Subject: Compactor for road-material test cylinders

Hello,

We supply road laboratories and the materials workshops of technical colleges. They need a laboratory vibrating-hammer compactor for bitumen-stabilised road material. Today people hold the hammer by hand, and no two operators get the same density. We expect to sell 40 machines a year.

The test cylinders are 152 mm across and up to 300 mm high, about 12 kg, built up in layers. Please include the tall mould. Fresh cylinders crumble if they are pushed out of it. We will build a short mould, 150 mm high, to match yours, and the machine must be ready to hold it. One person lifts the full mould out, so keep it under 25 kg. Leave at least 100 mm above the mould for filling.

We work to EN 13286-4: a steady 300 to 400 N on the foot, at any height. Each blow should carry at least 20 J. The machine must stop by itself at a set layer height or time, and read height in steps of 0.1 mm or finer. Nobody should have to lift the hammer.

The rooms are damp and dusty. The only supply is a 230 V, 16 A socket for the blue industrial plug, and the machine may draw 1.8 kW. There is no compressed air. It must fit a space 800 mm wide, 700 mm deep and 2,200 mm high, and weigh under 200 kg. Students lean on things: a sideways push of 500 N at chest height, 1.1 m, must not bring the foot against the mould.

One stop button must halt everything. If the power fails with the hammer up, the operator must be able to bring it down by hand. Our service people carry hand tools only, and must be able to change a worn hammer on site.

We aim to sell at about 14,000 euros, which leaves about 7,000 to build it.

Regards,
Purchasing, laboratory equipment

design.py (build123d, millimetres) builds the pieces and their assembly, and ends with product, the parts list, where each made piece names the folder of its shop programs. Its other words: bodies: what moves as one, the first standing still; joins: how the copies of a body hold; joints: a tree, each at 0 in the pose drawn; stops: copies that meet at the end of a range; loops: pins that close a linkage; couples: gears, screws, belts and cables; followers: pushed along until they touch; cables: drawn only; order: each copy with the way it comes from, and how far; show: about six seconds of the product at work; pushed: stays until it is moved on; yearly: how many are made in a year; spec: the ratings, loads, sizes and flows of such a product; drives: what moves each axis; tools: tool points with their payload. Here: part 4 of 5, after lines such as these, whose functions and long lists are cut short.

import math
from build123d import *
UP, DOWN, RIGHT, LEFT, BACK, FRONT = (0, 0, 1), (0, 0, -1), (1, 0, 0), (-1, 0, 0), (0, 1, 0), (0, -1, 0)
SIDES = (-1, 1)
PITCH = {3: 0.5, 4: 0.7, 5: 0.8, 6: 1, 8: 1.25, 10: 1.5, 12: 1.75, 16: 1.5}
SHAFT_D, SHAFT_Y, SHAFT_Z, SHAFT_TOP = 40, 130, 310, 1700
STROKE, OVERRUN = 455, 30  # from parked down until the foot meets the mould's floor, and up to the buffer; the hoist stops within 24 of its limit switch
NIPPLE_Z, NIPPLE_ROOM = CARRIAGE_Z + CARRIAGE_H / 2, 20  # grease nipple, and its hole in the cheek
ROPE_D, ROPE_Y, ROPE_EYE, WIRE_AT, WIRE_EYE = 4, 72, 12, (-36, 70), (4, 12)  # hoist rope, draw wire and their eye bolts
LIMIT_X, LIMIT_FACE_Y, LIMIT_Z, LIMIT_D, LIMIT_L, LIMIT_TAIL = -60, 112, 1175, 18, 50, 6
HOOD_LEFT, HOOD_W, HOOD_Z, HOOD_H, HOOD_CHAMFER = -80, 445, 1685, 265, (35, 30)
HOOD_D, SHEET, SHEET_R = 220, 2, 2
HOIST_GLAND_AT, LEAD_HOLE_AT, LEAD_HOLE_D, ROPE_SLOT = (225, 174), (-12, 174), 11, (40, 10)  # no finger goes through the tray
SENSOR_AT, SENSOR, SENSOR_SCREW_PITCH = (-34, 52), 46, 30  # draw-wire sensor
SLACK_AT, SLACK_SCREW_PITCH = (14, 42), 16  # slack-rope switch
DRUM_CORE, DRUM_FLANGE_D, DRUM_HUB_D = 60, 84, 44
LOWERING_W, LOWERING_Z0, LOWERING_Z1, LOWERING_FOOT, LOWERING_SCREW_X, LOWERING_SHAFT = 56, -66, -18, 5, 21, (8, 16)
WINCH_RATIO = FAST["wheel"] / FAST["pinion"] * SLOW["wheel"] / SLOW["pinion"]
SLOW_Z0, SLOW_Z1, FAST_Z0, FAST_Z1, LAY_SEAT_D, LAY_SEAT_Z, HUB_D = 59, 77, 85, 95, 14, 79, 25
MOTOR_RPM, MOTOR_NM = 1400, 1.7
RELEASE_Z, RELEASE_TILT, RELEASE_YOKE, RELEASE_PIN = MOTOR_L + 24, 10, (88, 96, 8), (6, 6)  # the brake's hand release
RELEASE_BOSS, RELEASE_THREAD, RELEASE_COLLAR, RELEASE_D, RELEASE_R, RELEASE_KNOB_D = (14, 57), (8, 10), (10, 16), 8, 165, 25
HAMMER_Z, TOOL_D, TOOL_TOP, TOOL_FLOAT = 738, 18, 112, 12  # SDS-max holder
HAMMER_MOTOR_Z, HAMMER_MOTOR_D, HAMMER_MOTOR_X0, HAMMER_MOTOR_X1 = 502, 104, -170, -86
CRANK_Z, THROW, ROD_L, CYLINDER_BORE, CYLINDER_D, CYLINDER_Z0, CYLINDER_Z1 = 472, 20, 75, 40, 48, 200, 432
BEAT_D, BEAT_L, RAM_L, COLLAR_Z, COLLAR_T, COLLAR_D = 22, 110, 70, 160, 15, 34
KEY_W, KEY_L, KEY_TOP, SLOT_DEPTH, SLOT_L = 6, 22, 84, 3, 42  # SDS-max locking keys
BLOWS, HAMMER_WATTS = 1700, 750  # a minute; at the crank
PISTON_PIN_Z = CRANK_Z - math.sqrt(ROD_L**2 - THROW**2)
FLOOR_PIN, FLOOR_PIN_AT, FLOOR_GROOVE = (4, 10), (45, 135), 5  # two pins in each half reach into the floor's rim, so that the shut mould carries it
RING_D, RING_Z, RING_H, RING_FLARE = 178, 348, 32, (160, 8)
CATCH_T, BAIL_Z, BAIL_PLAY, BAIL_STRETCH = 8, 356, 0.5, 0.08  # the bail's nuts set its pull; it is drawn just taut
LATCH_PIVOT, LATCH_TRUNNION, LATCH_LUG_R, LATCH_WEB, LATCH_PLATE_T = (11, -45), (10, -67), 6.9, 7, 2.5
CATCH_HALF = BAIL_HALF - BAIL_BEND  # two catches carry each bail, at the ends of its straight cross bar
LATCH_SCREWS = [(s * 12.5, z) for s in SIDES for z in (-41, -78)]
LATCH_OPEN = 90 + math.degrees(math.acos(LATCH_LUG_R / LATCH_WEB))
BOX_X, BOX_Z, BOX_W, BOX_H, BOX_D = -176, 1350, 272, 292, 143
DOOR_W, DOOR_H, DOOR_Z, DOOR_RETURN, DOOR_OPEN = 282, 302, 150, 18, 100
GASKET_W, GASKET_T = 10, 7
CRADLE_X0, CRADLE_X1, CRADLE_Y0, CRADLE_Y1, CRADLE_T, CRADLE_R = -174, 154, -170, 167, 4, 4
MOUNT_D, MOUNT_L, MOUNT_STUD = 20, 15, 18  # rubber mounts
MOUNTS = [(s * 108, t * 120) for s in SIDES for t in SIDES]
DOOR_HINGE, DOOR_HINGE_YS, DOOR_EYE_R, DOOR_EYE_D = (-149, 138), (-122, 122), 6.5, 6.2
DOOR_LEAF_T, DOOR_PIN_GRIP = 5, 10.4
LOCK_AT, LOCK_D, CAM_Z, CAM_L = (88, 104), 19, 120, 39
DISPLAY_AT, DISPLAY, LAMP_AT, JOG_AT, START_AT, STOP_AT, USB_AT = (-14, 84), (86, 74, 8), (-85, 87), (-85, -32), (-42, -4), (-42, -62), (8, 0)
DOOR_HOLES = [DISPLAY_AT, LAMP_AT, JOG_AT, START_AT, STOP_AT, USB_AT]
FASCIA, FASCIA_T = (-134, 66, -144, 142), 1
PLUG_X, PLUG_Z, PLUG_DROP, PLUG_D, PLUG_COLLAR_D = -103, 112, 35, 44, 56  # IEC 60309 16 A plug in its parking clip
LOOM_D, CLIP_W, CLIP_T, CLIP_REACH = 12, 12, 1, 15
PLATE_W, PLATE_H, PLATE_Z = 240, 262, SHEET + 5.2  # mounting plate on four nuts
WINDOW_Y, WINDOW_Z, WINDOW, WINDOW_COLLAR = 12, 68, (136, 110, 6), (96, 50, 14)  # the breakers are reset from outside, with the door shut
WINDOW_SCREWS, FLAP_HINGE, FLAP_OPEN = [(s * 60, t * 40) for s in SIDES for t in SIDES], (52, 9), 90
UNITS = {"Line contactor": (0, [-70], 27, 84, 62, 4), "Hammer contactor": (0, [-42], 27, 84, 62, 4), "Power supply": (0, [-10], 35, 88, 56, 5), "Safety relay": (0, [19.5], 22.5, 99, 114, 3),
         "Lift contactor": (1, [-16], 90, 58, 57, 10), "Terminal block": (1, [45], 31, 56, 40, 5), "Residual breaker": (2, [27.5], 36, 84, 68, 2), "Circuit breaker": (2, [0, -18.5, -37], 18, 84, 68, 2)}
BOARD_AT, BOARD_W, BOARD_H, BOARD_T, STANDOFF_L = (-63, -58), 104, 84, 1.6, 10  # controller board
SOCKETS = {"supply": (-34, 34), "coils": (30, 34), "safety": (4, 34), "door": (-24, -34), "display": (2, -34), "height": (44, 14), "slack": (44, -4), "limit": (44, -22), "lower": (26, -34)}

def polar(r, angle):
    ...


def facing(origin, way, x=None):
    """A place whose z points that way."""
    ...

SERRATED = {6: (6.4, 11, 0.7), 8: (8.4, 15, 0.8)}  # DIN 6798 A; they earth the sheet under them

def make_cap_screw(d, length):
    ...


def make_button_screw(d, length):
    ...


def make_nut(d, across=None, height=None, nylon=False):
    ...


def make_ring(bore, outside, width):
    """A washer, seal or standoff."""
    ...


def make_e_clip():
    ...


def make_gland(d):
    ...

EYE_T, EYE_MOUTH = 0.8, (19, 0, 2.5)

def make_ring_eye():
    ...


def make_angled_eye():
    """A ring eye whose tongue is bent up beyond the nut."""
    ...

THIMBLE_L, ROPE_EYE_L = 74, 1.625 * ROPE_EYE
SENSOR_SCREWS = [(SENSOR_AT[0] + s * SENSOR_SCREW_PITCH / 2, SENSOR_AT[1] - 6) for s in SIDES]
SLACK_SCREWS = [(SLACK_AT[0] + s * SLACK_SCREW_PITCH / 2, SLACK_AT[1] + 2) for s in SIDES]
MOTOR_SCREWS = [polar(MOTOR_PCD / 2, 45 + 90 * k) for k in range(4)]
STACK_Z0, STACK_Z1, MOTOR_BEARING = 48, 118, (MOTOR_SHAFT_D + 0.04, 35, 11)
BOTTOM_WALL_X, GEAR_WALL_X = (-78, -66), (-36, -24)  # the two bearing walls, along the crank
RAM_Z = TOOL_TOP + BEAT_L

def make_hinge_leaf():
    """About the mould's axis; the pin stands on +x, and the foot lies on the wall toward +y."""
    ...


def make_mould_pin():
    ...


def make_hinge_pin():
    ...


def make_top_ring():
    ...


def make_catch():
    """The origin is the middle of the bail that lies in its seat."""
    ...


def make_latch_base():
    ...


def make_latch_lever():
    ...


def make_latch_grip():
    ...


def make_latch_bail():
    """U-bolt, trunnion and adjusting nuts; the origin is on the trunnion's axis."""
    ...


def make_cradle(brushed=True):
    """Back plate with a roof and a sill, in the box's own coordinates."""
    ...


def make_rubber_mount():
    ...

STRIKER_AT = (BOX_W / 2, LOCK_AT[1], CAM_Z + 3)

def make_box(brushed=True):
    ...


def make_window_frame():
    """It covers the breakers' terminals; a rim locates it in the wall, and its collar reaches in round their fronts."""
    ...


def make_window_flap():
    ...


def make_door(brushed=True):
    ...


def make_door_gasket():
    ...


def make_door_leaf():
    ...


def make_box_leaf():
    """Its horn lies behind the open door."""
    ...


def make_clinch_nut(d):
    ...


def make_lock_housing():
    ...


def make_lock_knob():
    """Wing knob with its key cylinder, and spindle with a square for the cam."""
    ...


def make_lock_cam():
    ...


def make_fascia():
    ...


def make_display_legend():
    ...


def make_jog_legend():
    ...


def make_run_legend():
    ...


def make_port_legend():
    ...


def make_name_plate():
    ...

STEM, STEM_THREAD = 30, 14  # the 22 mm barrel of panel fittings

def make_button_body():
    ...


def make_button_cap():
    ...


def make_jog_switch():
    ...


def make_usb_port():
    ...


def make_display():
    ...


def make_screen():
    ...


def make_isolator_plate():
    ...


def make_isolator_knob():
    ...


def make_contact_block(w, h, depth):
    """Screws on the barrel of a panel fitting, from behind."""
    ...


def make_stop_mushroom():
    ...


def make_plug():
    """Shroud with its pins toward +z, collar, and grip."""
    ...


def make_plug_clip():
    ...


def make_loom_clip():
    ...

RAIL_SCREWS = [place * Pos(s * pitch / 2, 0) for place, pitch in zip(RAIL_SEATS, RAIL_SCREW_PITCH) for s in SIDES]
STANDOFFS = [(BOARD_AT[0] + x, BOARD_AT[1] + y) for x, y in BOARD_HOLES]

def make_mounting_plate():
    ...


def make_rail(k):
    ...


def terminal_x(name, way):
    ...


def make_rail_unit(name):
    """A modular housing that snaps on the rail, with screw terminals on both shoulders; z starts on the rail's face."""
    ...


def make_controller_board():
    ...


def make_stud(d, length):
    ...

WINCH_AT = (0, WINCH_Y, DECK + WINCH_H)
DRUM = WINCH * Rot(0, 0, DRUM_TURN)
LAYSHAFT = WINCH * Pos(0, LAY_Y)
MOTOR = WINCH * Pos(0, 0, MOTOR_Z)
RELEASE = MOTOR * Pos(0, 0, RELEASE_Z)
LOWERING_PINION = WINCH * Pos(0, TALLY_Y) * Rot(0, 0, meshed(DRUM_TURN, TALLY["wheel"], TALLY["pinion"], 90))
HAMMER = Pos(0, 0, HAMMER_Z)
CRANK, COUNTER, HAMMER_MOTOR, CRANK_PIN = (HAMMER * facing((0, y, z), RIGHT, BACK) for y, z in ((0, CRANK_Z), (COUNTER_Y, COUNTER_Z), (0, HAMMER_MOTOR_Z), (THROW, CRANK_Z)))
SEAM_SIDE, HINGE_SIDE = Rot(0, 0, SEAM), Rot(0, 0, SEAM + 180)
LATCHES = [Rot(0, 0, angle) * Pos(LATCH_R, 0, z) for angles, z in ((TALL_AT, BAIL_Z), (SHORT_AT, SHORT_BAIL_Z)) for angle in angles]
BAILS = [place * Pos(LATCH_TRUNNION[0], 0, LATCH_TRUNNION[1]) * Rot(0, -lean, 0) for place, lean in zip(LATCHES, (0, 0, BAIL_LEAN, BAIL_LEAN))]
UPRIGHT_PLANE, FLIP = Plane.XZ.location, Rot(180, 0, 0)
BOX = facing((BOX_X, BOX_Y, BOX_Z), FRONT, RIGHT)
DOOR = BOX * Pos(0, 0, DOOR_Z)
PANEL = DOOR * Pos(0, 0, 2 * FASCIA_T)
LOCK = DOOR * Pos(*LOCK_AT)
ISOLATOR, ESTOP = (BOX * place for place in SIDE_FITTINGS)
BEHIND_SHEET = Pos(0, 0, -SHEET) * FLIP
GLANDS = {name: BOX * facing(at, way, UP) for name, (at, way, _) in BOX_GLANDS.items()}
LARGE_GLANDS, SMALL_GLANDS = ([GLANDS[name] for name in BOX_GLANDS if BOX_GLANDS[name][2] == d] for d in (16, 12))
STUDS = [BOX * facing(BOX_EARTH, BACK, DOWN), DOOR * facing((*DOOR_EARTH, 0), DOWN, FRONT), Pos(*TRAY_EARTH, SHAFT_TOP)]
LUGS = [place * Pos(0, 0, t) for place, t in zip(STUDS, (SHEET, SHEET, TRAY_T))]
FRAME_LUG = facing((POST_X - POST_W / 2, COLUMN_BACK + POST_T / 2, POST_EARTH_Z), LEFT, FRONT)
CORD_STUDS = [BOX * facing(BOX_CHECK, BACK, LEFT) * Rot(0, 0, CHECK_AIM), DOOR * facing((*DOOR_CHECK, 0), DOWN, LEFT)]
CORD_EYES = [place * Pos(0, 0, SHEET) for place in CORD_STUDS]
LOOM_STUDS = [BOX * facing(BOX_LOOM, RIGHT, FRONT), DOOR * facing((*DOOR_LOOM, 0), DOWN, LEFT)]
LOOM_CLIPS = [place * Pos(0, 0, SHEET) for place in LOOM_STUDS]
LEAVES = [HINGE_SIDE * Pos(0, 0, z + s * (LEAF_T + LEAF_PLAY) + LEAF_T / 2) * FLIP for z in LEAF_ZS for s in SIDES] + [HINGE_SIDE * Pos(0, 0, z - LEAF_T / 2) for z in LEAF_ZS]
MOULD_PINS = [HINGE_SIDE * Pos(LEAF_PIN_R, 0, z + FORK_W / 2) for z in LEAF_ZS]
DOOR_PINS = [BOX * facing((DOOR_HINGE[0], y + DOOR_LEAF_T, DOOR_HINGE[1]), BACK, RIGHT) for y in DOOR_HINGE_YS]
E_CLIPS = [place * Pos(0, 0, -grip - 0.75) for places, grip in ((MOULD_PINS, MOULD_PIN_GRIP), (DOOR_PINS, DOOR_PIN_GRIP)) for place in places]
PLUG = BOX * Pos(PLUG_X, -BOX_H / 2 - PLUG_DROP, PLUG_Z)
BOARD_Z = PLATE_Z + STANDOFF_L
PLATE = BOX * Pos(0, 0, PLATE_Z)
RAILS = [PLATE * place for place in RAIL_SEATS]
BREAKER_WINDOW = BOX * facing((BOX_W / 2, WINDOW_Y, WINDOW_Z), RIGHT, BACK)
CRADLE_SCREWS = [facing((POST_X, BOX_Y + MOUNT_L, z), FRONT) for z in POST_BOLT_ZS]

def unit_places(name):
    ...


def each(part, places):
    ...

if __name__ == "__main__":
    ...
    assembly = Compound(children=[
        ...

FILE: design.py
        *each(make_hinge_leaf(), LEAVES),  # Hinge leaf
        *each(make_mould_pin(), MOULD_PINS),  # Mould pin
        *each(make_hinge_pin(), DOOR_PINS),  # Hinge pin
        *each(make_e_clip(), E_CLIPS),  # E-clip
        Pos(0, 0, RING_Z) * make_top_ring(),  # Top ring-1
        *each(make_catch(), [place * Pos(LATCH_TRUNNION[0], y, 0) * UPRIGHT_PLANE for place in LATCHES[:2] for y in (CATCH_T - CATCH_HALF, CATCH_HALF)]),  # Catch
        *each(make_latch_base(), LATCHES),  # Latch base
        *each(make_latch_lever(), LATCHES),  # Latch lever
        *each(make_latch_grip(), LATCHES),  # Latch grip
        *each(make_latch_bail(), BAILS),  # Latch bail
        *each(make_button_screw(4, 10), [place * facing((LATCH_PLATE_T, y, z), RIGHT) for place in LATCHES for y, z in LATCH_SCREWS]),  # Latch screw

        BOX * make_cradle(),  # Cradle-1
        *each(make_ring(*SERRATED[8]), CRADLE_SCREWS),  # Cradle washer
        *each(make_button_screw(8, 16), [place * Pos(0, 0, SERRATED[8][2]) for place in CRADLE_SCREWS]),  # Cradle screw
        *each(make_rubber_mount(), [BOX * Pos(*at) for at in MOUNTS]),  # Rubber mount
        *each(make_button_screw(6, 10), [BOX * Pos(*at, -MOUNT_L - CRADLE_T) * FLIP for at in MOUNTS]),  # Mount screw
        *each(make_nut(6), [BOX * Pos(*at, z) for z in (SHEET, PLATE_Z + SHEET) for at in MOUNTS]),  # Mount nut
        BOX * make_box(),  # Box-1
        *each(make_box_leaf(), [BOX * facing((DOOR_HINGE[0], y, DOOR_HINGE[1]), FRONT, RIGHT) for y in DOOR_HINGE_YS]),  # Box leaf
        BOX * facing(STRIKER_AT, RIGHT) * BEHIND_SHEET * make_clinch_nut(6),  # Striker nut-1
        BOX * facing(STRIKER_AT, RIGHT) * make_button_screw(6, 20),  # Striker screw-1
        BREAKER_WINDOW * make_window_frame(),  # Window frame-1
        BREAKER_WINDOW * make_window_flap(),  # Window flap-1
        *each(make_clinch_nut(4), [BREAKER_WINDOW * Pos(*at) * BEHIND_SHEET for at in WINDOW_SCREWS]),  # Window nut
        *each(make_button_screw(4, 12), [BREAKER_WINDOW * Pos(*at, WINDOW[2]) for at in WINDOW_SCREWS]),  # Window screw
        DOOR * make_door(),  # Door-1
        *each(make_door_leaf(), [BOX * facing((DOOR_HINGE[0], y + DOOR_LEAF_T, DOOR_HINGE[1]), FRONT, RIGHT) for y in DOOR_HINGE_YS]),  # Door leaf
        DOOR * Pos(0, 0, -SHEET - GASKET_T) * make_door_gasket(),  # Door gasket-1
        LOCK * make_lock_housing(),  # Lock housing-1
        LOCK * make_lock_knob(),  # Lock knob-1
        LOCK * BEHIND_SHEET * make_nut(LOCK_D, 24, 4),  # Lock ring nut-1
        BOX * Pos(*LOCK_AT, CAM_Z) * make_lock_cam(),  # Lock cam-1
        BOX * Pos(*LOCK_AT, CAM_Z - 3) * FLIP * make_button_screw(5, 8),  # Cam screw-1
        DOOR * make_fascia(),  # Fascia-1
        DOOR * Pos(0, 0, FASCIA_T) * make_display_legend(),  # Display legend-1
        DOOR * Pos(0, 0, FASCIA_T) * make_jog_legend(),  # Jog legend-1
        DOOR * Pos(0, 0, FASCIA_T) * make_run_legend(),  # Run legend-1
        DOOR * Pos(0, 0, FASCIA_T) * make_port_legend(),  # Port legend-1
        DOOR * Pos(0, 0, FASCIA_T) * make_name_plate(),  # Name plate-1
        PANEL * Pos(*DISPLAY_AT) * make_display(),  # Display-1
        PANEL * Pos(*DISPLAY_AT) * make_screen(),  # Screen-1
        *each(make_button_body(), [PANEL * Pos(*at) for at in (LAMP_AT, START_AT, STOP_AT)]),  # Push button
        PANEL * Pos(*LAMP_AT) * make_button_cap(),  # Reset cap-1
        PANEL * Pos(*START_AT) * make_button_cap(),  # Start cap-1
        PANEL * Pos(*STOP_AT) * make_button_cap(),  # Stop cap-1
        PANEL * Pos(*JOG_AT) * make_jog_switch(),  # Jog switch-1
        PANEL * Pos(*USB_AT) * make_usb_port(),  # USB port-1
        *each(make_nut(22, 27, 5), [DOOR * Pos(*at) * BEHIND_SHEET for at in DOOR_HOLES]),  # Ring nut
        ISOLATOR * make_isolator_plate(),  # Isolator front-1
        ISOLATOR * make_isolator_knob(),  # Isolator knob-1
        ISOLATOR * BEHIND_SHEET * make_contact_block(44, 44, 44),  # Isolator switch-1
        ESTOP * make_stop_mushroom(),  # Emergency stop button-1
        ESTOP * BEHIND_SHEET * make_contact_block(30, 40, 38),  # Emergency stop contacts-1
        *each(make_gland(16), LARGE_GLANDS + [Pos(*HOIST_GLAND_AT, SHAFT_TOP) * FLIP]),  # Gland M16
        *each(make_gland(12), SMALL_GLANDS),  # Gland M12
        *each(make_nut(16, 22, 5), [place * BEHIND_SHEET for place in LARGE_GLANDS]),  # Gland nut M16
        *each(make_nut(12, 17, 5), [place * BEHIND_SHEET for place in SMALL_GLANDS]),  # Gland nut M12
        PLUG * make_plug(),  # Mains plug-1
        PLUG * make_plug_clip(),  # Plug clip-1
        BOX * facing((PLUG_X, SHEET - BOX_H / 2, PLUG_Z), BACK) * make_button_screw(5, 12),  # Clip screw-1
        *each(make_stud(5, 12), STUDS),  # Earth stud
        *each(make_ring_eye(), LUGS + [FRAME_LUG]),  # Earth lug
        FRAME_LUG * Pos(0, 0, EYE_T) * make_cap_screw(5, 10),  # Earth screw-1
        *each(make_nut(5), [place * Pos(0, 0, EYE_T) for place in LUGS]),  # Earth nut
        *each(make_stud(5, 12), CORD_STUDS),  # Cord stud
        CORD_EYES[0] * make_ring_eye(),  # Cord eye-1
        CORD_EYES[1] * make_angled_eye(),  # Angled cord eye-1
        *each(make_nut(5), [place * Pos(0, 0, EYE_T) for place in CORD_EYES]),  # Cord nut
        *each(make_stud(5, 12), LOOM_STUDS),  # Loom stud
        *each(make_loom_clip(), LOOM_CLIPS),  # Loom clip
        *each(make_nut(5), [place * Pos(0, 0, 2 * CLIP_T) for place in LOOM_CLIPS]),  # Loom nut
        PLATE * make_mounting_plate(),  # Mounting plate-1
        *each(make_clinch_nut(4), [PLATE * place * BEHIND_SHEET for place in RAIL_SCREWS]),  # Rail nut
        RAILS[0] * make_rail(0),  # Upper rail-1
        RAILS[1] * make_rail(1),  # Lower rail-1
        RAILS[2] * make_rail(2),  # Breaker rail-1
        *each(make_button_screw(4, 6), [PLATE * place * Pos(0, 0, 1) for place in RAIL_SCREWS]),  # Rail screw
        *each(make_rail_unit("Residual breaker"), unit_places("Residual breaker")),  # Residual breaker
        *each(make_rail_unit("Circuit breaker"), unit_places("Circuit breaker")),  # Circuit breaker
        *each(make_rail_unit("Power supply"), unit_places("Power supply")),  # Power supply
        *each(make_rail_unit("Safety relay"), unit_places("Safety relay")),  # Safety relay
        *each(make_rail_unit("Line contactor"), unit_places("Line contactor")),  # Line contactor
        *each(make_rail_unit("Hammer contactor"), unit_places("Hammer contactor")),  # Hammer contactor
        *each(make_rail_unit("Lift contactor"), unit_places("Lift contactor")),  # Lift contactor
        *each(make_rail_unit("Terminal block"), unit_places("Terminal block")),  # Terminal block
        *each(make_ring(3, 4.2, STANDOFF_L), [BOX * Pos(*at, PLATE_Z) for at in STANDOFFS]),  # Standoff

        BOX * Pos(*BOARD_AT, BOARD_Z) * make_controller_board(),  # Controller board-1
        *each(make_button_screw(3, 6), [BOX * Pos(*at, BOARD_Z + BOARD_T) for at in STANDOFFS]),  # Board screw
    ])


# Pieces

STEEL, SHEET_STEEL, ALUMINIUM, ALLOY_STEEL = "mild steel S235", "steel DC01", "aluminium 6061-T6", "alloy steel 42CrMo4"
ZINC, BLACK_PAINT, SEAT_PAINT, HOOD_PAINT, BOX_PAINT, OILED = "zinc steel", "black paint", "#4d5258 paint", "#747885 paint", "#cfd0cc paint", "blackened steel"
MADE = [
    (STEEL, ZINC, ["Base plate", "Column foot", "Column", "Column cap", "Shaft rest", "Box post", "Ballast block", "Cheek", "Flag", "Mould half", "Seam lug", "Tapped seam lug", "Double lug", "Tapped double lug", "Hinge leaf", "Drum"]),
    (STEEL, BLACK_PAINT, ["Limit arm", "Head socket", "Head tray", "Cradle"]),
    (STEEL, SEAT_PAINT, ["Seat plate", "Tall upright", "Short upright", "Gusset", "Top ring", "Catch"]),
    (STEEL, "#8a8d90 paint", ["Mould shoe"]),
    (STEEL, BOX_PAINT, ["Box leaf", "Door leaf"]),
    (SHEET_STEEL, HOOD_PAINT, ["Hood", "Hood front", "Hood back"]),
    (STEEL, HOOD_PAINT, ["Hood ledge"]),
    (SHEET_STEEL, BOX_PAINT, ["Box", "Door"]),
    ("galvanised steel DX51D", ZINC, ["Mounting plate"]),
    ("hardened shaft steel", "chrome", ["Guide shaft"]),
    (ALUMINIUM, "aluminium", ["Saddle", "Saddle cap", "Yoke", "Clamp cap", "Gear case", "Gear cover", "Bearing stand"]),
    (ALLOY_STEEL, "steel", ["Drum shaft", "Layshaft", "Slow wheel", "Fast wheel", "Tamper shank"]),
    (ALUMINIUM, BLACK_PAINT, ["Magnet rod"]),
    (ALLOY_STEEL, "#7d8187 paint", ["Tamper foot"]),
    ("steel C45", ZINC, ["Floor disc"]),
    (ALLOY_STEEL, ZINC, ["Hinge pin", "Mould pin"]),
    ("phosphor bronze", "bronze", ["Guide bush"]),
    ("acetal (POM)", "white plastic", ["Slide pad", "Rope keeper"]),
    ("rubber NR", "black rubber", ["Buffer", "Liner", "Thrust pad", "Ear pad"]),
    ("foam", "black rubber", ["Door gasket"]),
    ("ABS", "#3c3b3a plastic", ["Fascia"]),
    ("ABS", "white plastic", ["Display legend", "Jog legend", "Run legend", "Port legend", "Name plate"]),
    ("FR4", "green", ["Controller board"]),
]
STANDARD = {
    "Column screw": "ISO4762 M12x35", "Saddle screw": "ISO4762 M8x30", "Saddle cap screw": "ISO4762 M8x40", "Bracket screw": "ISO4762 M5x14", "Clamp screw": "ISO4762 M8x65", "Yoke screw": "ISO4762 M8x20", "Cheek screw": "ISO4762 M6x25",
    "Sensor screw": "ISO4762 M4x14", "Winch screw": "ISO4762 M8x20", "Cover screw": "ISO4762 M5x25", "Motor screw": "ISO4762 M5x16", "Shoe screw": "ISO4762 M10x35", "Seam screw": "ISO4762 M8x25",
    "Cross bolt": "ISO4762 M8x75", "Hood screw": "ISO7380 M6x10", "Seat bolt": "ISO4017 M10x25", "End screw": "ISO7380 M8x16", "Latch screw": "ISO7380 M4x10", "Cradle screw": "ISO7380 M8x16",
    "Mount screw": "ISO7380 M6x10", "Cam screw": "ISO7380 M5x8", "Rail screw": "ISO7380 M4x6", "Board screw": "ISO7380 M3x6", "Drum set screw": "ISO4026 M6x8", "Anchor screw": "ISO4026 M5x8",
    "Lock nut M8": "ISO7040 M8", "Mount nut": "ISO4032 M6", "Earth nut": "ISO4032 M5", "Seam washer": "ISO7089 M8", "Column washer": "ISO7089 M12", "E-clip": "DIN6799 5",
    "Saddle dowel": "ISO2338 6x16", "Cover dowel": "ISO2338 5x20", "Seat dowel": "ISO2338 8x32", "Earth stud": "STUD M5x12", "Standoff": "STANDOFF M3x10",
    "Drum bearing outer": "BEARING 6004", "Drum bearing inner": "BEARING 6004", "Layshaft bearing outer": "BEARING 6001", "Layshaft bearing inner": "BEARING 6001", "Gland M16": "GLAND M16", "Gland M12": "GLAND M12",
    "Striker nut": "CLINCH M6", "Striker screw": "ISO7380 M6x20", "Rail nut": "CLINCH M4", "Clip screw": "ISO7380 M5x12", "Cord stud": "STUD M5x12", "Cord nut": "ISO4032 M5",
    "Column dowel": "ISO2338 10x30", "Yoke dowel": "ISO2338 6x16", "Floor pin": "ISO2338 4x10", "Keeper screw": "ISO4762 M6x55", "Keeper washer": "ISO7089 M6", "Earth screw": "ISO4762 M5x10",
    "Window nut": "CLINCH M4", "Window screw": "ISO7380 M4x12", "Magnet": "MAGNET 10x15", "Magnet rod screw": "ISO4762 M8x35", "Lowering limit screw": "ISO4762 M5x16",
    "Loom stud": "STUD M5x12", "Loom nut": "ISO4032 M5",
}


def thread(male, d, pitch, z0, z1, at=(0, 0)):
    return {"male": male, "d": d, "pitch": pitch, "from": [*at, z0], "to": [*at, z1]}


def bought(name, material, finish, grams, *threads):
    return {"bought": name, "material": material, "finish": finish, "grams": grams, **({"threads": list(threads)} if threads else {})}


def unit(name, parts):
    return {piece: bought(name, *facts) for piece, facts in parts.items()}


BLACK, GREY, HAMMER_GREY = "black plastic", "light grey plastic", "#535b63 plastic"
PANEL_THREAD = thread(True, 22, 1, 0, -STEM_THREAD)
BRAKE_MOTOR = unit("single-phase capacitor brake motor 230 V 250 W 1400 rpm, IEC 63 B14, pinion shaft, 4 N m spring brake with hand release, thermal cut-out", {
    "Motor frame": ("aluminium", "aluminium", 1500, *(thread(False, 5, 0.8, 0, 11, at) for at in MOTOR_SCREWS)), "Motor stator": ("steel", "copper", 2600), "Motor bearing": ("steel", "steel", 45),
    "Motor brake": ("steel", OILED, 900), "Motor cowl": ("steel", BLACK_PAINT, 300), "Motor rotor": ("steel", "steel", 1350), "Motor brake disc": ("steel", OILED, 80), "Motor fan": ("PP", BLACK, 30),
    "Release yoke": ("steel", ZINC, 50, {"male": False, "d": RELEASE_THREAD[0], "pitch": PITCH[RELEASE_THREAD[0]], "from": [RELEASE_BOSS[1], 0, 0], "to": [RELEASE_BOSS[1] - RELEASE_THREAD[1] - 2, 0, 0]})})
HAMMER_PARTS = unit("demolition hammer with brushed motor 230 V 1700 W, 23 J, SDS-max, double insulated", {
    "Hammer gearcase": ("magnesium", "#c9cac8 paint", 2300), "Hammer shroud": ("PA6-GF30", HAMMER_GREY, 560), "Hammer motor housing": ("PA6-GF30", HAMMER_GREY, 340),
    "Hammer handle": ("PA6-GF30", "#2e2c2c plastic", 420), "Hammer switch": ("PA6-GF30", "red plastic", 20), "Hammer cord boot": ("PVC", BLACK, 15), "Hammer field": ("steel", "copper", 1250),
    "Hammer brush": ("carbon", OILED, 10), "Hammer speed board": ("FR4", "green", 45), "Hammer armature bearing": ("steel", "steel", 22), "Hammer crank bearing": ("steel", "steel", 30),
    "Hammer needle bearing": ("steel", "steel", 10), "Hammer armature": ("steel", "copper", 950), "Hammer fan": ("PA6-GF30", "white plastic", 30), "Hammer countershaft": ("steel", "steel", 100),
    "Hammer crank": ("steel", "steel", 520), "Hammer rod": ("PA6-GF30", BLACK, 25), "Hammer piston": ("aluminium", "aluminium", 100), "Hammer ram": ("steel", "steel", 590),
    "Hammer O-ring": ("rubber FKM", "black rubber", 2), "Hammer cylinder": ("steel", "steel", 1000), "Hammer damping mass": ("steel", "steel", 440), "Hammer damper spring": ("spring steel", "steel", 90),
    "Hammer recoil ring": ("steel", OILED, 150), "Hammer beat piece": ("steel", "steel", 390), "Hammer tool holder": ("steel", OILED, 1150), "Hammer flange screw": ("steel", OILED, 7),
    "Hammer locking key": ("steel", "steel", 7), "Hammer locking ring": ("steel", "steel", 200), "Hammer lock sleeve": ("PA6-GF30", BLACK, 90), "Hammer collar": ("PA6-GF30", BLACK, 130), "Hammer dust cap": ("PA6", BLACK, 150),
    "Hammer grease plug": ("steel", OILED, 2)})
OTHER_UNITS = {
    **unit("latch toggle clamp with U-bolt, 3 kN", {"Latch base": ("steel", ZINC, 50), "Latch lever": ("steel", ZINC, 45), "Latch grip": ("PVC", "red plastic", 15), "Latch bail": ("steel", ZINC, 50)}),
    # The stalled winch pulls 3 kN: the eye bolt's working load is 3.4 kN, and the rope breaks at 10 kN
    **unit("4 mm galvanised wire rope 7x19 with thimble, swaged on a DIN 580 M12 eye bolt", {"Rope eye bolt": ("steel", ZINC, 180, thread(True, ROPE_EYE, PITCH[ROPE_EYE], 0, -ROPE_EYE_L)), "Rope thimble": ("steel", ZINC, 30)}),
    **unit("cover plate with clear hinged flap, for five rail modules", {"Window frame": ("PC V0", GREY, 100), "Window flap": ("PC", "clear", 17)}),
    **unit("geared cam limit switch 10:1 with pinion, positive-opening break contact 24 V 1 A", {"Lowering limit": ("PBT-GF30", "#f2d21e plastic", 180), "Lowering pinion": ("acetal (POM)", "white plastic", 12)}),
    **unit("quarter-turn cabinet lock with key-locking wing knob", {"Lock housing": ("zinc", "chrome", 30, thread(True, LOCK_D, 1, 0, -18)), "Lock knob": ("zinc", BLACK, 35, thread(False, 5, 0.8, CAM_Z - DOOR_Z - 3, CAM_Z - DOOR_Z + 6))}),
    **unit("3.5 inch colour touch display 24 V 4 W, RS-485, for a 22 mm hole", {"Display": ("PC", "#23272e plastic", 120, PANEL_THREAD), "Screen": ("glass", "#aebfe0 plastic", 20)}),
    **unit("22 mm push button switch 24 V 1 A", {"Push button": ("stainless steel 304", "chrome", 35, PANEL_THREAD), "Reset cap": ("PC", "white plastic", 3), "Start cap": ("PC", "#2f9c78 plastic", 3), "Stop cap": ("PC", "#d4505a plastic", 3)}),
    **unit("lockable red and yellow isolator handle for a 22 mm hole", {"Isolator front": ("PC", "#f2b01e plastic", 50, PANEL_THREAD), "Isolator knob": ("PC", "red plastic", 20)}),
    "Rope turns": bought("4 mm galvanised wire rope 7x19, the turns on the drum", "steel", ZINC, 75),
    "Wire eye bolt": bought("eye bolt M4 x 12", "steel", ZINC, 7, thread(True, WIRE_EYE[0], PITCH[WIRE_EYE[0]], 0, -WIRE_EYE[1])),
    "Release lever": bought("screw-in brake release lever M8 with ball knob", "steel", BLACK_PAINT, 60, thread(True, RELEASE_THREAD[0], PITCH[RELEASE_THREAD[0]], 0, -RELEASE_THREAD[1])),
    "Magnet spacer": bought("spacer sleeve 8.4 x 16 x 16", "steel", ZINC, 18),
    "Loom clip": bought("rubber-lined P-clip 12 mm, M5", "steel", "black rubber", 5),
    "Pad shim": bought("DIN 988 shim 10 x 16 x 1", "steel", "steel", 1), "Hood shim": bought("DIN 988 shim 6 x 12 x 1", "steel", "steel", 0.7),
    "Eye bolt shim": bought("eye bolt shim 13 x 30 x 0.5, from a set of 0.1 to 0.9", "steel", "steel", 2),
    "Tamper pin": bought("ISO 8752 spring pin 6 x 36", "spring steel", OILED, 5),
    "Wiper": bought("rod wiper 40 x 48 x 4 with rubber-covered steel case", "rubber NBR", "black rubber", 7),
    "Grease nipple": bought("DIN 71412 A grease nipple M6", "steel", ZINC, 3, thread(True, 6, 1, 0, -5)),
    "Sealing cap": bought("gearbox sealing cap 22 x 4", "rubber NBR", "black rubber", 3),
    "Keeper spacer": bought("spacer sleeve 6.4 x 10 x 15", "steel", ZINC, 5),
    "Hood washer": bought("DIN 6798 A serrated washer 6.4 x 11", "spring steel", ZINC, 0.4), "Cradle washer": bought("DIN 6798 A serrated washer 8.4 x 15", "spring steel", ZINC, 0.8),
    "Lip seal": bought("radial shaft seal 24 x 35 x 7", "rubber NBR", "black rubber", 6),
    "Grommet": bought("cable grommet 11 x 15 x 6", "rubber EPDM", "black rubber", 2),
    "End washer": bought("DIN 9021 large washer 8.4 x 24 x 2", "steel", ZINC, 6),
    "Drum key": bought("DIN 6885 A key 8 x 7 x 36", "steel", "steel", 15), "Slow wheel key": bought("DIN 6885 A key 6 x 6 x 18", "steel", "steel", 5), "Fast wheel key": bought("DIN 6885 A key 5 x 5 x 14", "steel", "steel", 3),
    "Limit switch": bought("magnetic proximity switch M18, tripping at 1 mT, PNP break output 24 V 200 mA", "PBT-GF30", BLACK, 50, thread(True, LIMIT_D, 1, 0, LIMIT_L)),
    "Limit switch nut": bought("thin nut M18 x 1", "PBT-GF30", BLACK, 2, thread(False, LIMIT_D, 1, 0, 4)),
    "Draw-wire sensor": bought("draw-wire sensor 1250 mm with incremental encoder, 20 counts a mm, 24 V", "PBT-GF30", BLACK, 120, *(thread(False, 4, 0.7, 0, 10, (x - SENSOR_AT[0], y - SENSOR_AT[1])) for x, y in SENSOR_SCREWS)),
    "Slack-rope switch": bought("roller-lever limit switch 24 V 1 A", "PBT-GF30", BLACK, 40, *(thread(False, 4, 0.7, 0, 10, (x - SLACK_AT[0], y - SLACK_AT[1])) for x, y in SLACK_SCREWS)),
    "Rubber mount": bought("vibration mount 20 x 15, M6 stud and socket", "steel", "black rubber", 20, thread(True, 6, 1, 0, MOUNT_STUD), thread(False, 6, 1, -MOUNT_L, 8 - MOUNT_L)),
    "Lock ring nut": bought("ring nut M19 x 1", "steel", ZINC, 7, thread(False, LOCK_D, 1, 0, 4)),
    "Lock cam": bought("lock cam 39 mm, 8 mm square", "steel", ZINC, 20),
    "Jog switch": bought("22 mm double push button switch, up and down, hold to run, 24 V 1 A", "PC", BLACK, 35, PANEL_THREAD),
    "USB port": bought("22 mm USB panel socket", "stainless steel 304", "chrome", 25, PANEL_THREAD),
    "Ring nut": bought("ring nut M22 x 1", "PA6-GF30", BLACK, 3, thread(False, 22, 1, 0, 5)),
    "Isolator switch": bought("two-pole main switch 230 V 25 A", "PBT-GF30 V0", GREY, 90, thread(False, 22, 1, 0, STEM_THREAD)),
    "Emergency stop button": bought("22 mm emergency stop mushroom head", "PC", "red plastic", 30, PANEL_THREAD),
    "Emergency stop contacts": bought("emergency stop switch block, two break contacts, 24 V 1 A", "PBT-GF30 V0", GREY, 35, thread(False, 22, 1, 0, STEM_THREAD)),
    "Gland nut M16": bought("gland lock nut M16 x 1.5", "PA6", BLACK, 2, thread(False, 16, 1.5, 0, 5)),
    "Gland nut M12": bought("gland lock nut M12 x 1.5", "PA6", BLACK, 1, thread(False, 12, 1.5, 0, 5)),
    "Mains plug": bought("IEC 60309 mains plug 230 V 16 A 2P+E", "PA6", "#1f6fb5 plastic", 130),
    "Plug clip": bought("spring clip for 44 mm, M5", "PA6", BLACK, 12, {"male": False, "d": 5, "pitch": 0.8, "from": [0, PLUG_DROP, 0], "to": [0, PLUG_D / 2 + 2, 0]}),
    "Earth lug": bought("ring terminal M5, 2.5 mm2", "copper", "brass", 2),
    "Cord eye": bought("crimped ring eye M5 for 4 mm cord", "stainless steel 304", "steel", 2),
    "Angled cord eye": bought("crimped ring eye M5 for 4 mm cord, angled 45 degrees", "stainless steel 304", "steel", 2),
    "Upper rail": bought("top-hat rail 35 x 7.5 x 170", "steel", ZINC, 58), "Lower rail": bought("top-hat rail 35 x 7.5 x 126", "steel", ZINC, 43), "Breaker rail": bought("top-hat rail 35 x 7.5 x 100", "steel", ZINC, 34),
    "Residual breaker": bought("residual-current breaker 230 V 25 A 30 mA", "PA6 V0", GREY, 200),
    "Circuit breaker": bought("circuit breaker 1P+N 230 V: C10 hammer, C4 lift, C2 controls", "PA6 V0", GREY, 120),
    "Power supply": bought("rail power supply 230 V to 24 V 36 W", "PC V0", GREY, 130),
    "Safety relay": bought("two-channel safety relay 24 V with monitored reset", "PC V0", "#f2d21e plastic", 170),
    **{name: bought("contactor 230 V 25 A, two poles and a mirror contact, 24 V coil", "PA6 V0", GREY, 180) for name in ("Line contactor", "Hammer contactor")},
    "Lift contactor": bought("interlocked reversing contactor 230 V 9 A with mirror contacts, 24 V coils", "PA6 V0", GREY, 450),
    "Terminal block": bought("earth terminal block, ten ways", "PA6 V0", "#7fb53a plastic", 90),
}
PIECES = {**{name: {"folder": name.lower().replace(" ", "_"), "material": material, "finish": finish} for material, finish, names in MADE for name in names},
          **{name: {"bought": standard} for name, standard in STANDARD.items()}, **BRAKE_MOTOR, **HAMMER_PARTS, **OTHER_UNITS}
for finish, names in ((ZINC, ("Clamp screw", "Seam screw", "Latch screw", "Shoe screw", "Cheek screw", "Column screw")), (BLACK, ("Gland M16", "Gland M12"))):
    for name in names:
        PIECES[name]["finish"] = finish


def c(name, *numbers):
    return [f"{name}-{k}" for k in numbers or (1,)]


def every(name, count):
    return c(name, *range(1, count + 1))


def ones(*names):
    return [f"{name}-1" for name in names]


def spot(place, *point):
    return [round(v, 3) for v in (place * Pos(*point)).position]


def heading(place, way):
    return [round(v, 5) for v in (place * Pos(*way)).position - place.position]


# Bodies and joints

HAMMER_FIXED = (ones("Hammer gearcase", "Hammer shroud", "Hammer motor housing", "Hammer handle", "Hammer switch", "Hammer cord boot", "Hammer field", "Hammer speed board", "Hammer crank bearing", "Hammer needle bearing",
                     "Hammer cylinder", "Hammer damping mass", "Hammer recoil ring", "Hammer tool holder", "Hammer locking ring", "Hammer lock sleeve", "Hammer collar", "Hammer dust cap", "Hammer grease plug")
                + every("Hammer brush", 2) + every("Hammer armature bearing", 2) + every("Hammer damper spring", 2) + every("Hammer flange screw", 6) + every("Hammer locking key", 2))
HAMMER_MOVING = {"armature": ones("Hammer armature", "Hammer fan"), "countershaft": c("Hammer countershaft"), "crank": c("Hammer crank"), "rod": c("Hammer rod"), "piston": ones("Hammer piston", "Hammer O-ring"),
                 "ram": c("Hammer ram") + c("Hammer O-ring", 2), "beat piece": c("Hammer beat piece")}
MOTOR_FIXED, MOTOR_MOVING = ones("Motor frame", "Motor stator", "Motor brake", "Motor cowl") + every("Motor bearing", 2), ones("Motor rotor", "Motor brake disc", "Motor fan")
LEGEND_PLATES = ones("Display legend", "Jog legend", "Run legend", "Port legend", "Name plate")
BUTTON_CAPS = ones("Reset cap", "Start cap", "Stop cap")
BODIES = {
    "frame": c("Base plate"),
    "carriage": (every("Yoke", 2) + every("Clamp cap", 2) + every("Liner", 4) + every("Clamp screw", 4) + every("Lock nut M8", 4) + every("Guide bush", 2) + every("Wiper", 2) + every("Thrust pad", 4)
                 + every("Yoke screw", 4) + every("Yoke dowel", 4) + every("Cheek", 2) + every("Slide pad", 4) + every("Pad shim", 4) + every("Cheek screw", 8) + c("Bracket screw", 3, 4, 5) + every("Ear pad", 2)
                 + ones("Ballast block", "Grease nipple", "Flag", "Magnet spacer", "Magnet rod", "Magnet", "Magnet rod screw", "Eye bolt shim", "Rope eye bolt", "Rope thimble", "Wire eye bolt") + HAMMER_FIXED),
    "drum": ones("Drum shaft", "Drum", "Rope turns", "Drum key", "Drum set screw", "Anchor screw", "Slow wheel", "Slow wheel key") + every("End washer", 2) + every("End screw", 2) + every("Drum bearing inner", 2),
    "layshaft": ones("Layshaft", "Fast wheel", "Fast wheel key") + every("Layshaft bearing inner", 2),
    "lift rotor": MOTOR_MOVING,
    "lowering pinion": c("Lowering pinion"),
    "release": ones("Release yoke", "Release lever"),
    **HAMMER_MOVING,
    "tamper": ones("Tamper shank", "Tamper foot", "Tamper pin"),
    **{f"lever {k}": c("Latch lever", k) + c("Latch grip", k) for k in range(1, 5)},
    **{f"bail {k}": c("Latch bail", k) for k in range(1, 5)},
    "door": (ones("Door", "Door gasket", "Lock housing", "Lock ring nut", "Fascia", "Display", "Screen", "Jog switch", "USB port") + LEGEND_PLATES + BUTTON_CAPS + every("Door leaf", 2) + every("Push button", 3)
             + every("Ring nut", len(DOOR_HOLES)) + c("Angled cord eye") + [f"{name}-2" for name in ("Earth stud", "Earth lug", "Earth nut", "Cord stud", "Cord nut", "Loom stud", "Loom clip", "Loom nut")]),
    "lock": ones("Lock knob", "Lock cam", "Cam screw"),
    "flap": c("Window flap"),
}


def joint(name, kind, on, moves, at, axis, **more):
    return {"name": name, "type": kind, "on": on, "moves": moves, "at": list(at), "axis": list(axis), **more}


JOINTS = [
    joint("lift", "slide", "frame", "carriage", (0, SHAFT_Y, NIPPLE_Z), UP, range=[-STROKE - TOOL_FLOAT, OVERRUN], after={"percussion": TOOL_FLOAT}),  # at the bottom the tamper is pushed up in the chuck
    joint("drum", "hinge", "frame", "drum", WINCH_AT, RIGHT),
    joint("layshaft", "hinge", "frame", "layshaft", spot(LAYSHAFT, 0, 0, SLOW_Z1), RIGHT),
    joint("lift rotor", "hinge", "frame", "lift rotor", spot(MOTOR, 0, 0, STACK_Z0), RIGHT),
    joint("lowering pinion", "hinge", "frame", "lowering pinion", spot(LOWERING_PINION, 0, 0, LOWERING_Z1), RIGHT),
    # Pulled aside behind the hood, the lever frees the brake; let go, it is thrown back by the brake's own springs
    joint("release", "hinge", "frame", "release", spot(RELEASE, 0, 0, 0), DOWN, range=[0, RELEASE_TILT], holds_by="hand"),
    joint("crank", "hinge", "carriage", "crank", spot(CRANK, 0, 0, GEAR_WALL_X[0]), RIGHT),
    joint("countershaft", "hinge", "carriage", "countershaft", spot(COUNTER, 0, 0, GEAR_WALL_X[0]), RIGHT),
    joint("armature", "hinge", "carriage", "armature", spot(HAMMER_MOTOR, 0, 0, HAMMER_MOTOR_X1), RIGHT),
    joint("rod", "hinge", "crank", "rod", spot(CRANK_PIN, 0, 0, 0), RIGHT),
    joint("piston", "slide", "carriage", "piston", spot(HAMMER, 0, 0, PISTON_PIN_Z), UP, range=[CRANK_Z - ROD_L + s * THROW - PISTON_PIN_Z for s in SIDES]),
    joint("percussion", "slide", "carriage", "tamper", spot(HAMMER, 0, 0, KEY_TOP), UP, range=[0, TOOL_FLOAT], holds_by="load"),
    joint("beat piece", "slide", "carriage", "beat piece", spot(HAMMER, 0, 0, COLLAR_Z), UP, range=[0, TOOL_FLOAT]),
    joint("ram", "slide", "carriage", "ram", spot(HAMMER, 0, 0, RAM_Z), UP, range=[0, TOOL_FLOAT]),
    # A hand works each lever; shut, its bail's pull holds it past centre against its base
    *(joint(f"clamp {k}", "hinge", "frame", f"lever {k}", spot(place, LATCH_PIVOT[0], 0, LATCH_PIVOT[1]), heading(place, FRONT), range=[0, LATCH_OPEN], holds_by="hand") for k, place in enumerate(LATCHES, 1)),
    *(joint(f"bail {k}", "hinge", f"lever {k}", f"bail {k}", spot(place, 0, 0, 0), heading(place, FRONT), range=[-LATCH_OPEN, 0]) for k, place in enumerate(BAILS, 1)),
    # The parked hammer stands before the door, which is opened for service only; without power, the release lever lets the hammer down
    joint("door", "hinge", "frame", "door", spot(BOX, DOOR_HINGE[0], 0, DOOR_HINGE[1]), DOWN, range=[0, DOOR_OPEN], after={"lock": 90, "lift": -STROKE}, holds_by="hand"),
    joint("lock", "hinge", "door", "lock", spot(LOCK, 0, 0, 0), BACK, range=[0, 90], holds_by=["Lock housing-1", "Lock knob-1"]),
    joint("flap", "hinge", "frame", "flap", spot(BREAKER_WINDOW, FLAP_HINGE[0], 0, FLAP_HINGE[1]), heading(BREAKER_WINDOW, BACK), range=[0, FLAP_OPEN], holds_by="hand"),
]
ROPE_R = (DRUM_CORE + ROPE_D) / 2
GEAR_EFFICIENCY = 0.93
LIFT_PULL = MOTOR_NM * WINCH_RATIO * GEAR_EFFICIENCY / ROPE_R * 1000
CRANK_NM = HAMMER_WATTS / (BLOWS * math.pi / 30)


def geared(follows, drive, stage, pinion, wheel):
    return {"follows": follows, "drive": drive, "ratio": -stage["wheel"] / stage["pinion"], "between": ones(pinion, wheel)}


def joined(kind, *pairs):
    return [[a, b, kind] for firsts, seconds in pairs for a, b in zip(firsts, seconds * len(firsts) if len(seconds) == 1 else seconds)]


JOINS = (
    # MAG fillet welds; TIG on the 2 mm sheets
    joined("weld", (ones("Column foot", "Column cap", "Shaft rest", "Box post"), c("Column")), (c("Head socket"), c("Head tray")), (ones("Hood front", "Hood back") + every("Hood ledge", 2), c("Hood")),
           (every("Tall upright", 2) + every("Short upright", 2) + every("Gusset", 2), c("Seat plate")), (every("Gusset", 2), every("Tall upright", 2)), (every("Catch", 4), c("Top ring")),
           (ones("Tapped seam lug", "Tapped double lug") + every("Hinge leaf", 4), c("Mould half", 1)), (ones("Seam lug", "Double lug") + c("Hinge leaf", 5, 6), c("Mould half", 2)), (every("Box leaf", 2), c("Box")), (every("Door leaf", 2), c("Door")))
    + joined("press", (every("Saddle dowel", 4), c("Column")), (every("Seat dowel", 2) + every("Column dowel", 2), c("Base plate")), (every("Cover dowel", 2), c("Gear case")), (every("Guide bush", 2) + every("Yoke dowel", 4), c("Ballast block")),
             (every("Wiper", 2), every("Guide bush", 2)), (every("Floor pin", 4), c("Mould half", 1, 1, 2, 2)),
             (every("Slide pad", 4), c("Cheek", 1, 1, 2, 2)), (every("Buffer", 2), c("Guide shaft")), (every("Drum bearing outer", 2), ones("Bearing stand", "Gear case")), (every("Drum bearing inner", 2), c("Drum shaft")),
             (every("Layshaft bearing inner", 2) + c("Fast wheel"), c("Layshaft")), (ones("Lip seal", "Sealing cap"), c("Gear case")), (c("Grommet"), c("Head tray")),
             (ones("Tamper shank", "Tamper pin"), c("Tamper foot")), (every("Earth stud", 3), ones("Box", "Door", "Head tray")), *((every(name, 2), ones("Box", "Door")) for name in ("Cord stud", "Loom stud")),
             (c("Striker nut") + every("Window nut", 4), c("Box")), (every("Standoff", 4) + every("Rail nut", 6), c("Mounting plate")))
    + joined("glue", *((every(name, 4), every("Yoke", 2) + every("Clamp cap", 2)) for name in ("Liner", "Thrust pad")), (ones("Door gasket", "Fascia"), c("Door")), (LEGEND_PLATES, c("Fascia")),
             (every("Ear pad", 2), c("Flag")), (c("Magnet"), c("Magnet rod")))
    + joined("clamp", (c("Guide shaft", 1, 1), every("Saddle cap", 2)), (every("Liner", 4), c("Hammer gearcase")), (c("Mains plug"), c("Plug clip")))
    + joined("snap", (ones("Line contactor", "Hammer contactor", "Power supply", "Safety relay"), c("Upper rail")), (ones("Lift contactor", "Terminal block"), c("Lower rail")),
             (c("Residual breaker") + every("Circuit breaker", 3), c("Breaker rail")))
    # The two latches pull top ring and mould down on the shoe. Freed, the mould is lifted 20, turned with its lugs ahead, and drawn out at the front with its floor.
    + joined("rests", (c("Floor disc") + every("Mould half", 2), c("Mould shoe")), (c("Top ring", 1, 1), every("Mould half", 2)))
    + joined("linked", (c("Rope turns"), c("Drum")), (c("Rope thimble"), c("Rope eye bolt")))
)


# Order of assembly


def put(copies, way=None, travel=None, **more):
    return {"put": copies, **({"from": list(way), "travel": travel} if way else {}), **more}


def group(name, *steps):
    return {"group": name, "steps": list(steps)}


def fit(name, way=None, travel=None, **more):
    return put([f"@{name}"], way, travel, **more)


def latch_steps(k):
    place = LATCHES[k - 1]
    out = heading(place, RIGHT)
    return [put(c("Latch base", k) + BODIES[f"lever {k}"] + c("Latch bail", k), path=[[0, 0, 7], [60 * v for v in out]]), put(c("Latch screw", *range(4 * k - 3, 4 * k + 1)), out, 14)]


def gland_steps(size, names):
    return [step for k, name in enumerate(names, 1) for step in (put(c(f"Gland M{size}", k), heading(GLANDS[name], UP), 45 if name == "hoist" else 12), put(c(f"Gland nut M{size}", k), path=[heading(GLANDS[name], (0, 0, -7 if name == "hoist" else -16)), [0, -130, 0]]))]


def stud_steps(k, way):
    """The studs of box (1), door (2) or head tray (3), with their eyes and nuts."""
    layers = zip(("Earth stud", "Earth lug", "Earth nut"), (every("Cord stud", 2), ones("Cord eye", "Angled cord eye"), every("Cord nut", 2)), (-1, 1, 1))
    return [put(c(earth, k) + cord[k - 1:k], [s * v for v in way], 20) for earth, cord, s in layers]


def pin_steps(name, travel, *clips):
    return [put(every(name, 2), UP, travel), put(c("E-clip", *clips), heading(E_CLIPS[clips[0] - 1], LEFT), 10)]


def floor_pin_steps(first, side):
    return [put(c("Floor pin", k), heading(side, (*polar(1, angle), 0)), 12) for k, angle in enumerate(FLOOR_PIN_AT, first)]


ORDER = [
    put(c("Base plate")), put(every("Seat dowel", 2) + every("Column dowel", 2), UP, 20),
    group("seat", put(c("Seat plate")), put(every("Tall upright", 2) + every("Short upright", 2), UP, 20), put(every("Gusset", 2), UP, 20)),
    fit("seat", UP, 30), put(every("Seat bolt", 4), UP, 30), put(c("Mould shoe"), UP, 300), put(every("Shoe screw", 2), UP, 40),
    group("column", put(c("Column")), put(c("Column foot"), DOWN, 20), put(c("Column cap"), UP, 20), put(c("Shaft rest"), FRONT, 20), put(c("Box post"), BACK, 20)),
    fit("column", UP, 50), put(every("Column washer", 4), UP, 10), put(every("Column screw", 4), UP, 40), put(c("Earth lug", 4), LEFT, 10), put(c("Earth screw"), LEFT, 15),
    put(every("Saddle dowel", 4), FRONT, 20), put(every("Saddle", 2), FRONT, 20), put(every("Saddle screw", 4), FRONT, 65),

    group("left cheek", put(c("Cheek", 1)), put(c("Pad shim", 1, 2), RIGHT, 10), put(c("Slide pad", 1, 2), RIGHT, 10)),
    group("right cheek", put(c("Cheek", 2)), put(c("Pad shim", 3, 4), LEFT, 10), put(c("Slide pad", 3, 4), LEFT, 10)),
    group("carriage", put(c("Ballast block")), put(c("Guide bush", 1), DOWN, 45), put(c("Guide bush", 2), UP, 45), put(c("Wiper", 1), DOWN, 10), put(c("Wiper", 2), UP, 10), put(c("Grease nipple"), RIGHT, 10),
          put(every("Yoke dowel", 4), FRONT, 12), put(every("Yoke", 2), FRONT, 12), put(every("Yoke screw", 4), FRONT, 45), put(c("Liner", 1, 2), FRONT, 45), put(c("Thrust pad", 1), DOWN, 10), put(c("Thrust pad", 2), UP, 10),
          put(c("Guide shaft"), UP, 750),
          fit("left cheek", LEFT, 20), fit("right cheek", RIGHT, 20), put(c("Cheek screw", 1, 2, 3, 4), LEFT, 30), put(c("Cheek screw", 5, 6, 7, 8), RIGHT, 30),
          put(c("Flag"), UP, 10), put(c("Bracket screw", 3, 4, 5), UP, 15), put(every("Ear pad", 2), FRONT, 10), put(c("Eye bolt shim"), UP, 10), put(ones("Rope eye bolt", "Rope thimble"), UP, 25), put(c("Wire eye bolt"), UP, 15),
          put(c("Magnet rod screw"), DOWN, 40), put(c("Magnet spacer"), UP, 35), put(c("Magnet rod"), UP, 20), put(c("Magnet"), UP, 20),
          put(c("Buffer", 1), DOWN, 80), put(c("Buffer", 2), UP, 655)),
    fit("carriage", FRONT, 120), put(c("Saddle cap", 1), FRONT, 22), put(c("Saddle cap", 2), path=[[0, -8, 0], [0, 0, 70], [0, -40, 0]]), put(every("Saddle cap screw", 4), FRONT, 45),
    group("limit switch", put(c("Limit switch")), put(c("Limit switch nut", 2), BACK, 45), put(c("Limit arm"), FRONT, 20), put(c("Limit switch nut", 1), FRONT, 15)),
    fit("limit switch", UP, 30), put(c("Bracket screw", 1, 2), UP, 15),

    group("drum", put(c("Drum shaft")), put(c("Drum key"), heading(DRUM, RIGHT), 10), put(c("Drum"), LEFT, 95), put(c("Drum set screw"), heading(DRUM, RIGHT), 12)),
    group("layshaft", put(c("Layshaft")), put(c("Fast wheel key"), BACK, 10), put(c("Fast wheel"), RIGHT, 30), put(c("Layshaft bearing outer", 2) + c("Layshaft bearing inner", 2), RIGHT, 12)),
    group("gear cover", put(c("Gear cover")), put(MOTOR_FIXED + MOTOR_MOVING + c("Release yoke"), RIGHT, 30), put(every("Motor screw", 4), LEFT, 25)),
    group("bearing stand", put(c("Bearing stand")), put(ones("Drum bearing outer", "Drum bearing inner"), LEFT, 15)),
    group("winch", put(c("Gear case")), put(c("Lip seal"), LEFT, 12), put(ones("Layshaft bearing outer", "Layshaft bearing inner"), RIGHT, 55), put(c("Drum bearing outer", 2) + c("Drum bearing inner", 2), RIGHT, 60),
          fit("drum", LEFT, 50), put(c("Slow wheel key"), path=[heading(DRUM, (6, 0, 0)), [45, 0, 0]]), put(c("Slow wheel"), RIGHT, 45), put(c("End washer", 2), RIGHT, 25), put(c("End screw", 2), RIGHT, 40),
          fit("layshaft", RIGHT, 55), put(c("Sealing cap"), LEFT, 10), put(every("Cover dowel", 2), RIGHT, 15), fit("gear cover", RIGHT, 20), put(every("Cover screw", 6), RIGHT, 28),
          put(every("Keeper spacer", 2), LEFT, 20), put(c("Rope keeper"), LEFT, 80), put(every("Keeper washer", 2), LEFT, 10), put(every("Keeper screw", 2), LEFT, 60),
          fit("bearing stand", LEFT, 20), put(c("End washer", 1), LEFT, 10), put(c("End screw", 1), LEFT, 20),
          put(ones("Lowering limit", "Lowering pinion"), LEFT, 60), put(every("Lowering limit screw", 2), UP, 70)),
    group("head", put(c("Head tray")), put(c("Head socket"), DOWN, 20), *stud_steps(3, UP), put(c("Grommet"), DOWN, 10), put(c("Gland M16", 4), DOWN, 12), put(ones("Draw-wire sensor", "Slack-rope switch"), UP, 50),
          put(every("Sensor screw", 4), DOWN, 15), fit("winch", UP, 60), put(every("Winch screw", 6), DOWN, 25)),
    fit("head", UP, 75), put(c("Cross bolt"), RIGHT, 80), put(c("Lock nut M8", 5), LEFT, 30),
    put(c("Rope turns"), in_place="wound"), put(c("Anchor screw"), heading(DRUM, BACK), 12),  # the bare end comes up through the tray's slot

    group("cradle", put(c("Cradle")), put(every("Rubber mount", 4), FRONT, 20), put(every("Mount screw", 4), BACK, 15)),
    fit("cradle", LEFT, 60), put(every("Cradle washer", 3), FRONT, 10), put(every("Cradle screw", 3), FRONT, 20),
    group("box", put(c("Box")), put(every("Box leaf", 2), LEFT, 15), put(c("Striker nut") + every("Window nut", 4), LEFT, 10), *stud_steps(1, UP), put(c("Loom stud", 1), LEFT, 20), put(c("Plug clip"), DOWN, 10), put(c("Clip screw"), UP, 15)),
    fit("box", FRONT, 200), put(c("Mount nut", 1, 2, 3, 4), FRONT, 20),
    group("switchgear", put(c("Mounting plate")), put(every("Standoff", 4) + every("Rail nut", 4), BACK, 14), put(c("Rail nut", 5, 6), LEFT, 10),
          put(ones("Upper rail", "Lower rail"), FRONT, 10), put(every("Rail screw", 4), FRONT, 10), put(c("Breaker rail"), RIGHT, 10), put(c("Rail screw", 5, 6), RIGHT, 10),
          put(c("Controller board"), FRONT, 10), put(every("Board screw", 4), FRONT, 10),
          put(ones("Line contactor", "Hammer contactor", "Power supply", "Safety relay", "Lift contactor", "Terminal block"), FRONT, 15), put(c("Residual breaker") + every("Circuit breaker", 3), RIGHT, 15)),
    fit("switchgear", FRONT, 150), put(c("Mount nut", 5, 6, 7, 8), FRONT, 15), put(c("Loom clip", 1), RIGHT, 15), put(c("Loom nut", 1), RIGHT, 15),
    put(ones("Isolator front", "Isolator knob"), LEFT, 20), put(c("Isolator switch"), RIGHT, 14), put(c("Emergency stop button"), LEFT, 20), put(c("Emergency stop contacts"), RIGHT, 14),
    *gland_steps(16, ("mains", "hammer", "hoist")), *gland_steps(12, ("limit", "sensor", "slack", "lower", "earth")), put(c("Mains plug"), FRONT, 80),
    put(ones("Window frame", "Window flap"), RIGHT, 20), put(every("Window screw", 4), RIGHT, 15),  # once the breakers are wired through the opening
    group("door", put(c("Door")), put(every("Door leaf", 2), LEFT, 15), *stud_steps(2, BACK), put(c("Loom stud", 2), FRONT, 20), put(c("Loom clip", 2), BACK, 20), put(c("Loom nut", 2), BACK, 20),
          put(c("Door gasket"), BACK, 20), put(c("Fascia"), FRONT, 10), put(LEGEND_PLATES, FRONT, 10), put(ones("Display", "Screen"), FRONT, 35), *(put(c("Push button", k) + [cap], FRONT, 35) for k, cap in enumerate(BUTTON_CAPS, 1)),
          put(ones("Jog switch", "USB port"), FRONT, 35), put(every("Ring nut", len(DOOR_HOLES)), BACK, 32), put(ones("Lock housing", "Lock knob"), FRONT, 38), put(c("Lock ring nut"), BACK, 35),
          put(c("Lock cam"), BACK, 10), put(c("Cam screw"), BACK, 12)),
    fit("door", FRONT, 50), *pin_steps("Hinge pin", 16, 3, 4), put(c("Striker screw"), RIGHT, 24),

    group("front half", put(c("Mould half", 2)), put(ones("Seam lug", "Double lug"), heading(SEAM_SIDE, RIGHT), 15), put(c("Hinge leaf", 5, 6), heading(HINGE_SIDE, RIGHT), 20), *floor_pin_steps(3, HINGE_SIDE)),
    group("mould", put(c("Mould half", 1)), put(ones("Tapped seam lug", "Tapped double lug"), heading(SEAM_SIDE, RIGHT), 15), put(every("Hinge leaf", 4), heading(HINGE_SIDE, RIGHT), 20), *floor_pin_steps(1, SEAM_SIDE),
          put(c("Floor disc"), heading(SEAM_SIDE, FRONT), 90), fit("front half", heading(SEAM_SIDE, FRONT), 90), *pin_steps("Mould pin", 32, 1, 2),
          put(every("Seam washer", 3), heading(SEAM_SIDE, FRONT), 10), put(every("Seam screw", 3), heading(SEAM_SIDE, FRONT), 30)),
    fit("mould", UP, 350),
    group("top ring", put(c("Top ring")), *(put(c("Catch", 2 * k - 1, 2 * k), heading(LATCHES[k - 1], RIGHT), 15) for k in (1, 2))),
    fit("top ring", UP, 45), *(step for k in range(1, 5) for step in latch_steps(k)),

    put(HAMMER_FIXED + [copy for copies in HAMMER_MOVING.values() for copy in copies], FRONT, 120),
    *(step for k, way in enumerate((DOWN, UP), 1)
      for step in (group(f"clamp cap {k}", put(c("Clamp cap", k)), put(c("Liner", k + 2), BACK, 45), put(c("Thrust pad", k + 2), way, 10)), fit(f"clamp cap {k}", FRONT, 50))),
    put(every("Clamp screw", 4), FRONT, 60), *(put(c("Lock nut M8", k, k + 2), path=[[0, 16, 0], [s * 40, 0, 0]]) for k, s in enumerate(SIDES, 1)),
    group("tamper", put(c("Tamper foot")), put(c("Tamper shank"), UP, 45), put(c("Tamper pin"), LEFT, 40)),
    fit("tamper", DOWN, TOOL_TOP + 3, aside={"Hammer locking ring-1": [0, 0, KEY_L + 1], "Hammer locking key-1": [SLOT_DEPTH, 0, 0], "Hammer locking key-2": [-SLOT_DEPTH, 0, 0]}),
    group("hood", put(c("Hood")), put(every("Hood ledge", 2), DOWN, 70), put(c("Hood front"), FRONT, 20), put(c("Hood back"), BACK, 20)),
    fit("hood", UP, HOOD_H), put(every("Hood shim", 4), DOWN, 55),
    *(put(c(name, *numbers), way, 15) for name in ("Hood washer", "Hood screw") for numbers, way in (((1, 2), LEFT), ((3, 4), RIGHT))),
    put(c("Release lever"), BACK, 75),
]

# Electrics
# 230 V 16 A, live and neutral each on a pole of its own: mains plug (it takes the coupler of an extension lead), mains cord, isolator, residual breaker, and from there
#   the controls' circuit breaker (2 A) and the power supply
#   the line contactor, 9.4 A at most, and behind it one circuit breaker each for
#     the hammer (10 A): hammer contactor, hammer cord, hammer motor, 7.6 A; its own switch is locked on
#     the lift (4 A): lift contactor, hoist cable, lift motor and its brake coil, 1.8 A; the fan is on the rotor
# 24 V 1.5 A: power supply to the safety relay and the controller board; the board feeds
#   the draw-wire encoder (sensor lead; zeroed with the foot on the mould's floor) and the slack-rope switch (slack lead)
#   the display and its USB port (display lead), and the buttons (door lead)
# 24 V coil rails, 0.5 A: one contact of the safety relay feeds the line contactor's coil, the other the board's coil outputs (coil leads) and both limits (limit and lowering leads).
#   The up coil hangs on the limit switch's own output, and the down coil on the lowering limit's contact: the program steers by the encoder, and these stop the hoist whatever it does
#   The emergency stop opens both channels of the safety relay: two contactors drop in each motor's line, and the brake shuts
#   The relay closes again only by the reset button, whose lead runs through the mirror contacts of all contactors (reset loop)
#   Hammer and lift never run together: the lift lowers until the rope is slack, pays out the layer's settlement, and only then the hammer starts
# 5 V 0.1 A: regulator on the board, for the microcontroller and the RS-485 driver
# Earth: mains cord, the isolator's earth terminal, the terminal block, and from there, one wire to a way, to box, door, the bare post of the column and, in the hoist cable, the lift motor and the head tray.
#   Serrated washers bond the cradle to the post, and the hood to the tray

OUT, IN, ABOVE, BELOW = (0, 0, 1), (0, 0, -1), (0, 1, 0), (0, -1, 0)  # in the box's coordinates
CORD, EARTH, MAINS, DC = "black rubber", "#8fbf2a plastic", ("#6b4226 plastic", "blue plastic"), ("red plastic", "#1b2a6b plastic")
TERMINAL_Z, SOCKET_Z = 20, BOARD_Z + BOARD_T + 7
MIRROR, COIL = 0, 1  # the first two ways of a contactor
POLES = {"Line contactor": (2, 3), "Hammer contactor": (2, 3), "Lift contactor": (7, 8)}
CONTROLS_BREAKER, HAMMER_BREAKER, LIFT_BREAKER = range(3)


def on(body, at, way):
    return [body, list(at), [round(v, 4) for v in Vector(way).normalized()]]


def boxed(at, way, body="frame"):
    return on(body, spot(BOX, *at), heading(BOX, way))


def terminal(name, side, leaving, way, k=0, rise=0):
    """Where a wire meets one of the upper (1) or lower (-1) terminals of a rail-mounted unit."""
    place = unit_places(name)[k]
    return on("frame", spot(place, terminal_x(name, way), side * UNITS[name][3] / 2, TERMINAL_Z + rise), heading(place, (0, side if leaving else -side, 0)))


def poles(name, side, leaving, k=0, rise=0):
    """The two terminals of a unit that take live and neutral, or plus and minus."""
    return [terminal(name, side, leaving, way, k, rise) for way in POLES.get(name, (0, 1))]


def socket(name, leaving):
    return boxed((BOARD_AT[0] + SOCKETS[name][0], BOARD_AT[1] + SOCKETS[name][1], SOCKET_Z), OUT if leaving else IN)


def through(name, inward):
    """Both mouths of one of the box's glands."""
    mouths = [on("frame", spot(GLANDS[name], 0, 0, z), heading(GLANDS[name], DOWN if inward else UP)) for z in (25, -8)]
    return mouths if inward else mouths[::-1]


def fitting(at, leaving, shift=0):
    return boxed((at[0] + shift, at[1], DOOR_Z + 2 * FASCIA_T - STEM), IN if leaving else OUT, "door")


def eye(place, leaving, body="frame"):
    return on(body, spot(place, *EYE_MOUTH), heading(place, RIGHT if leaving else LEFT))


def cable(d, finish, *points):
    return {"d": d, "finish": finish, "through": list(points)}
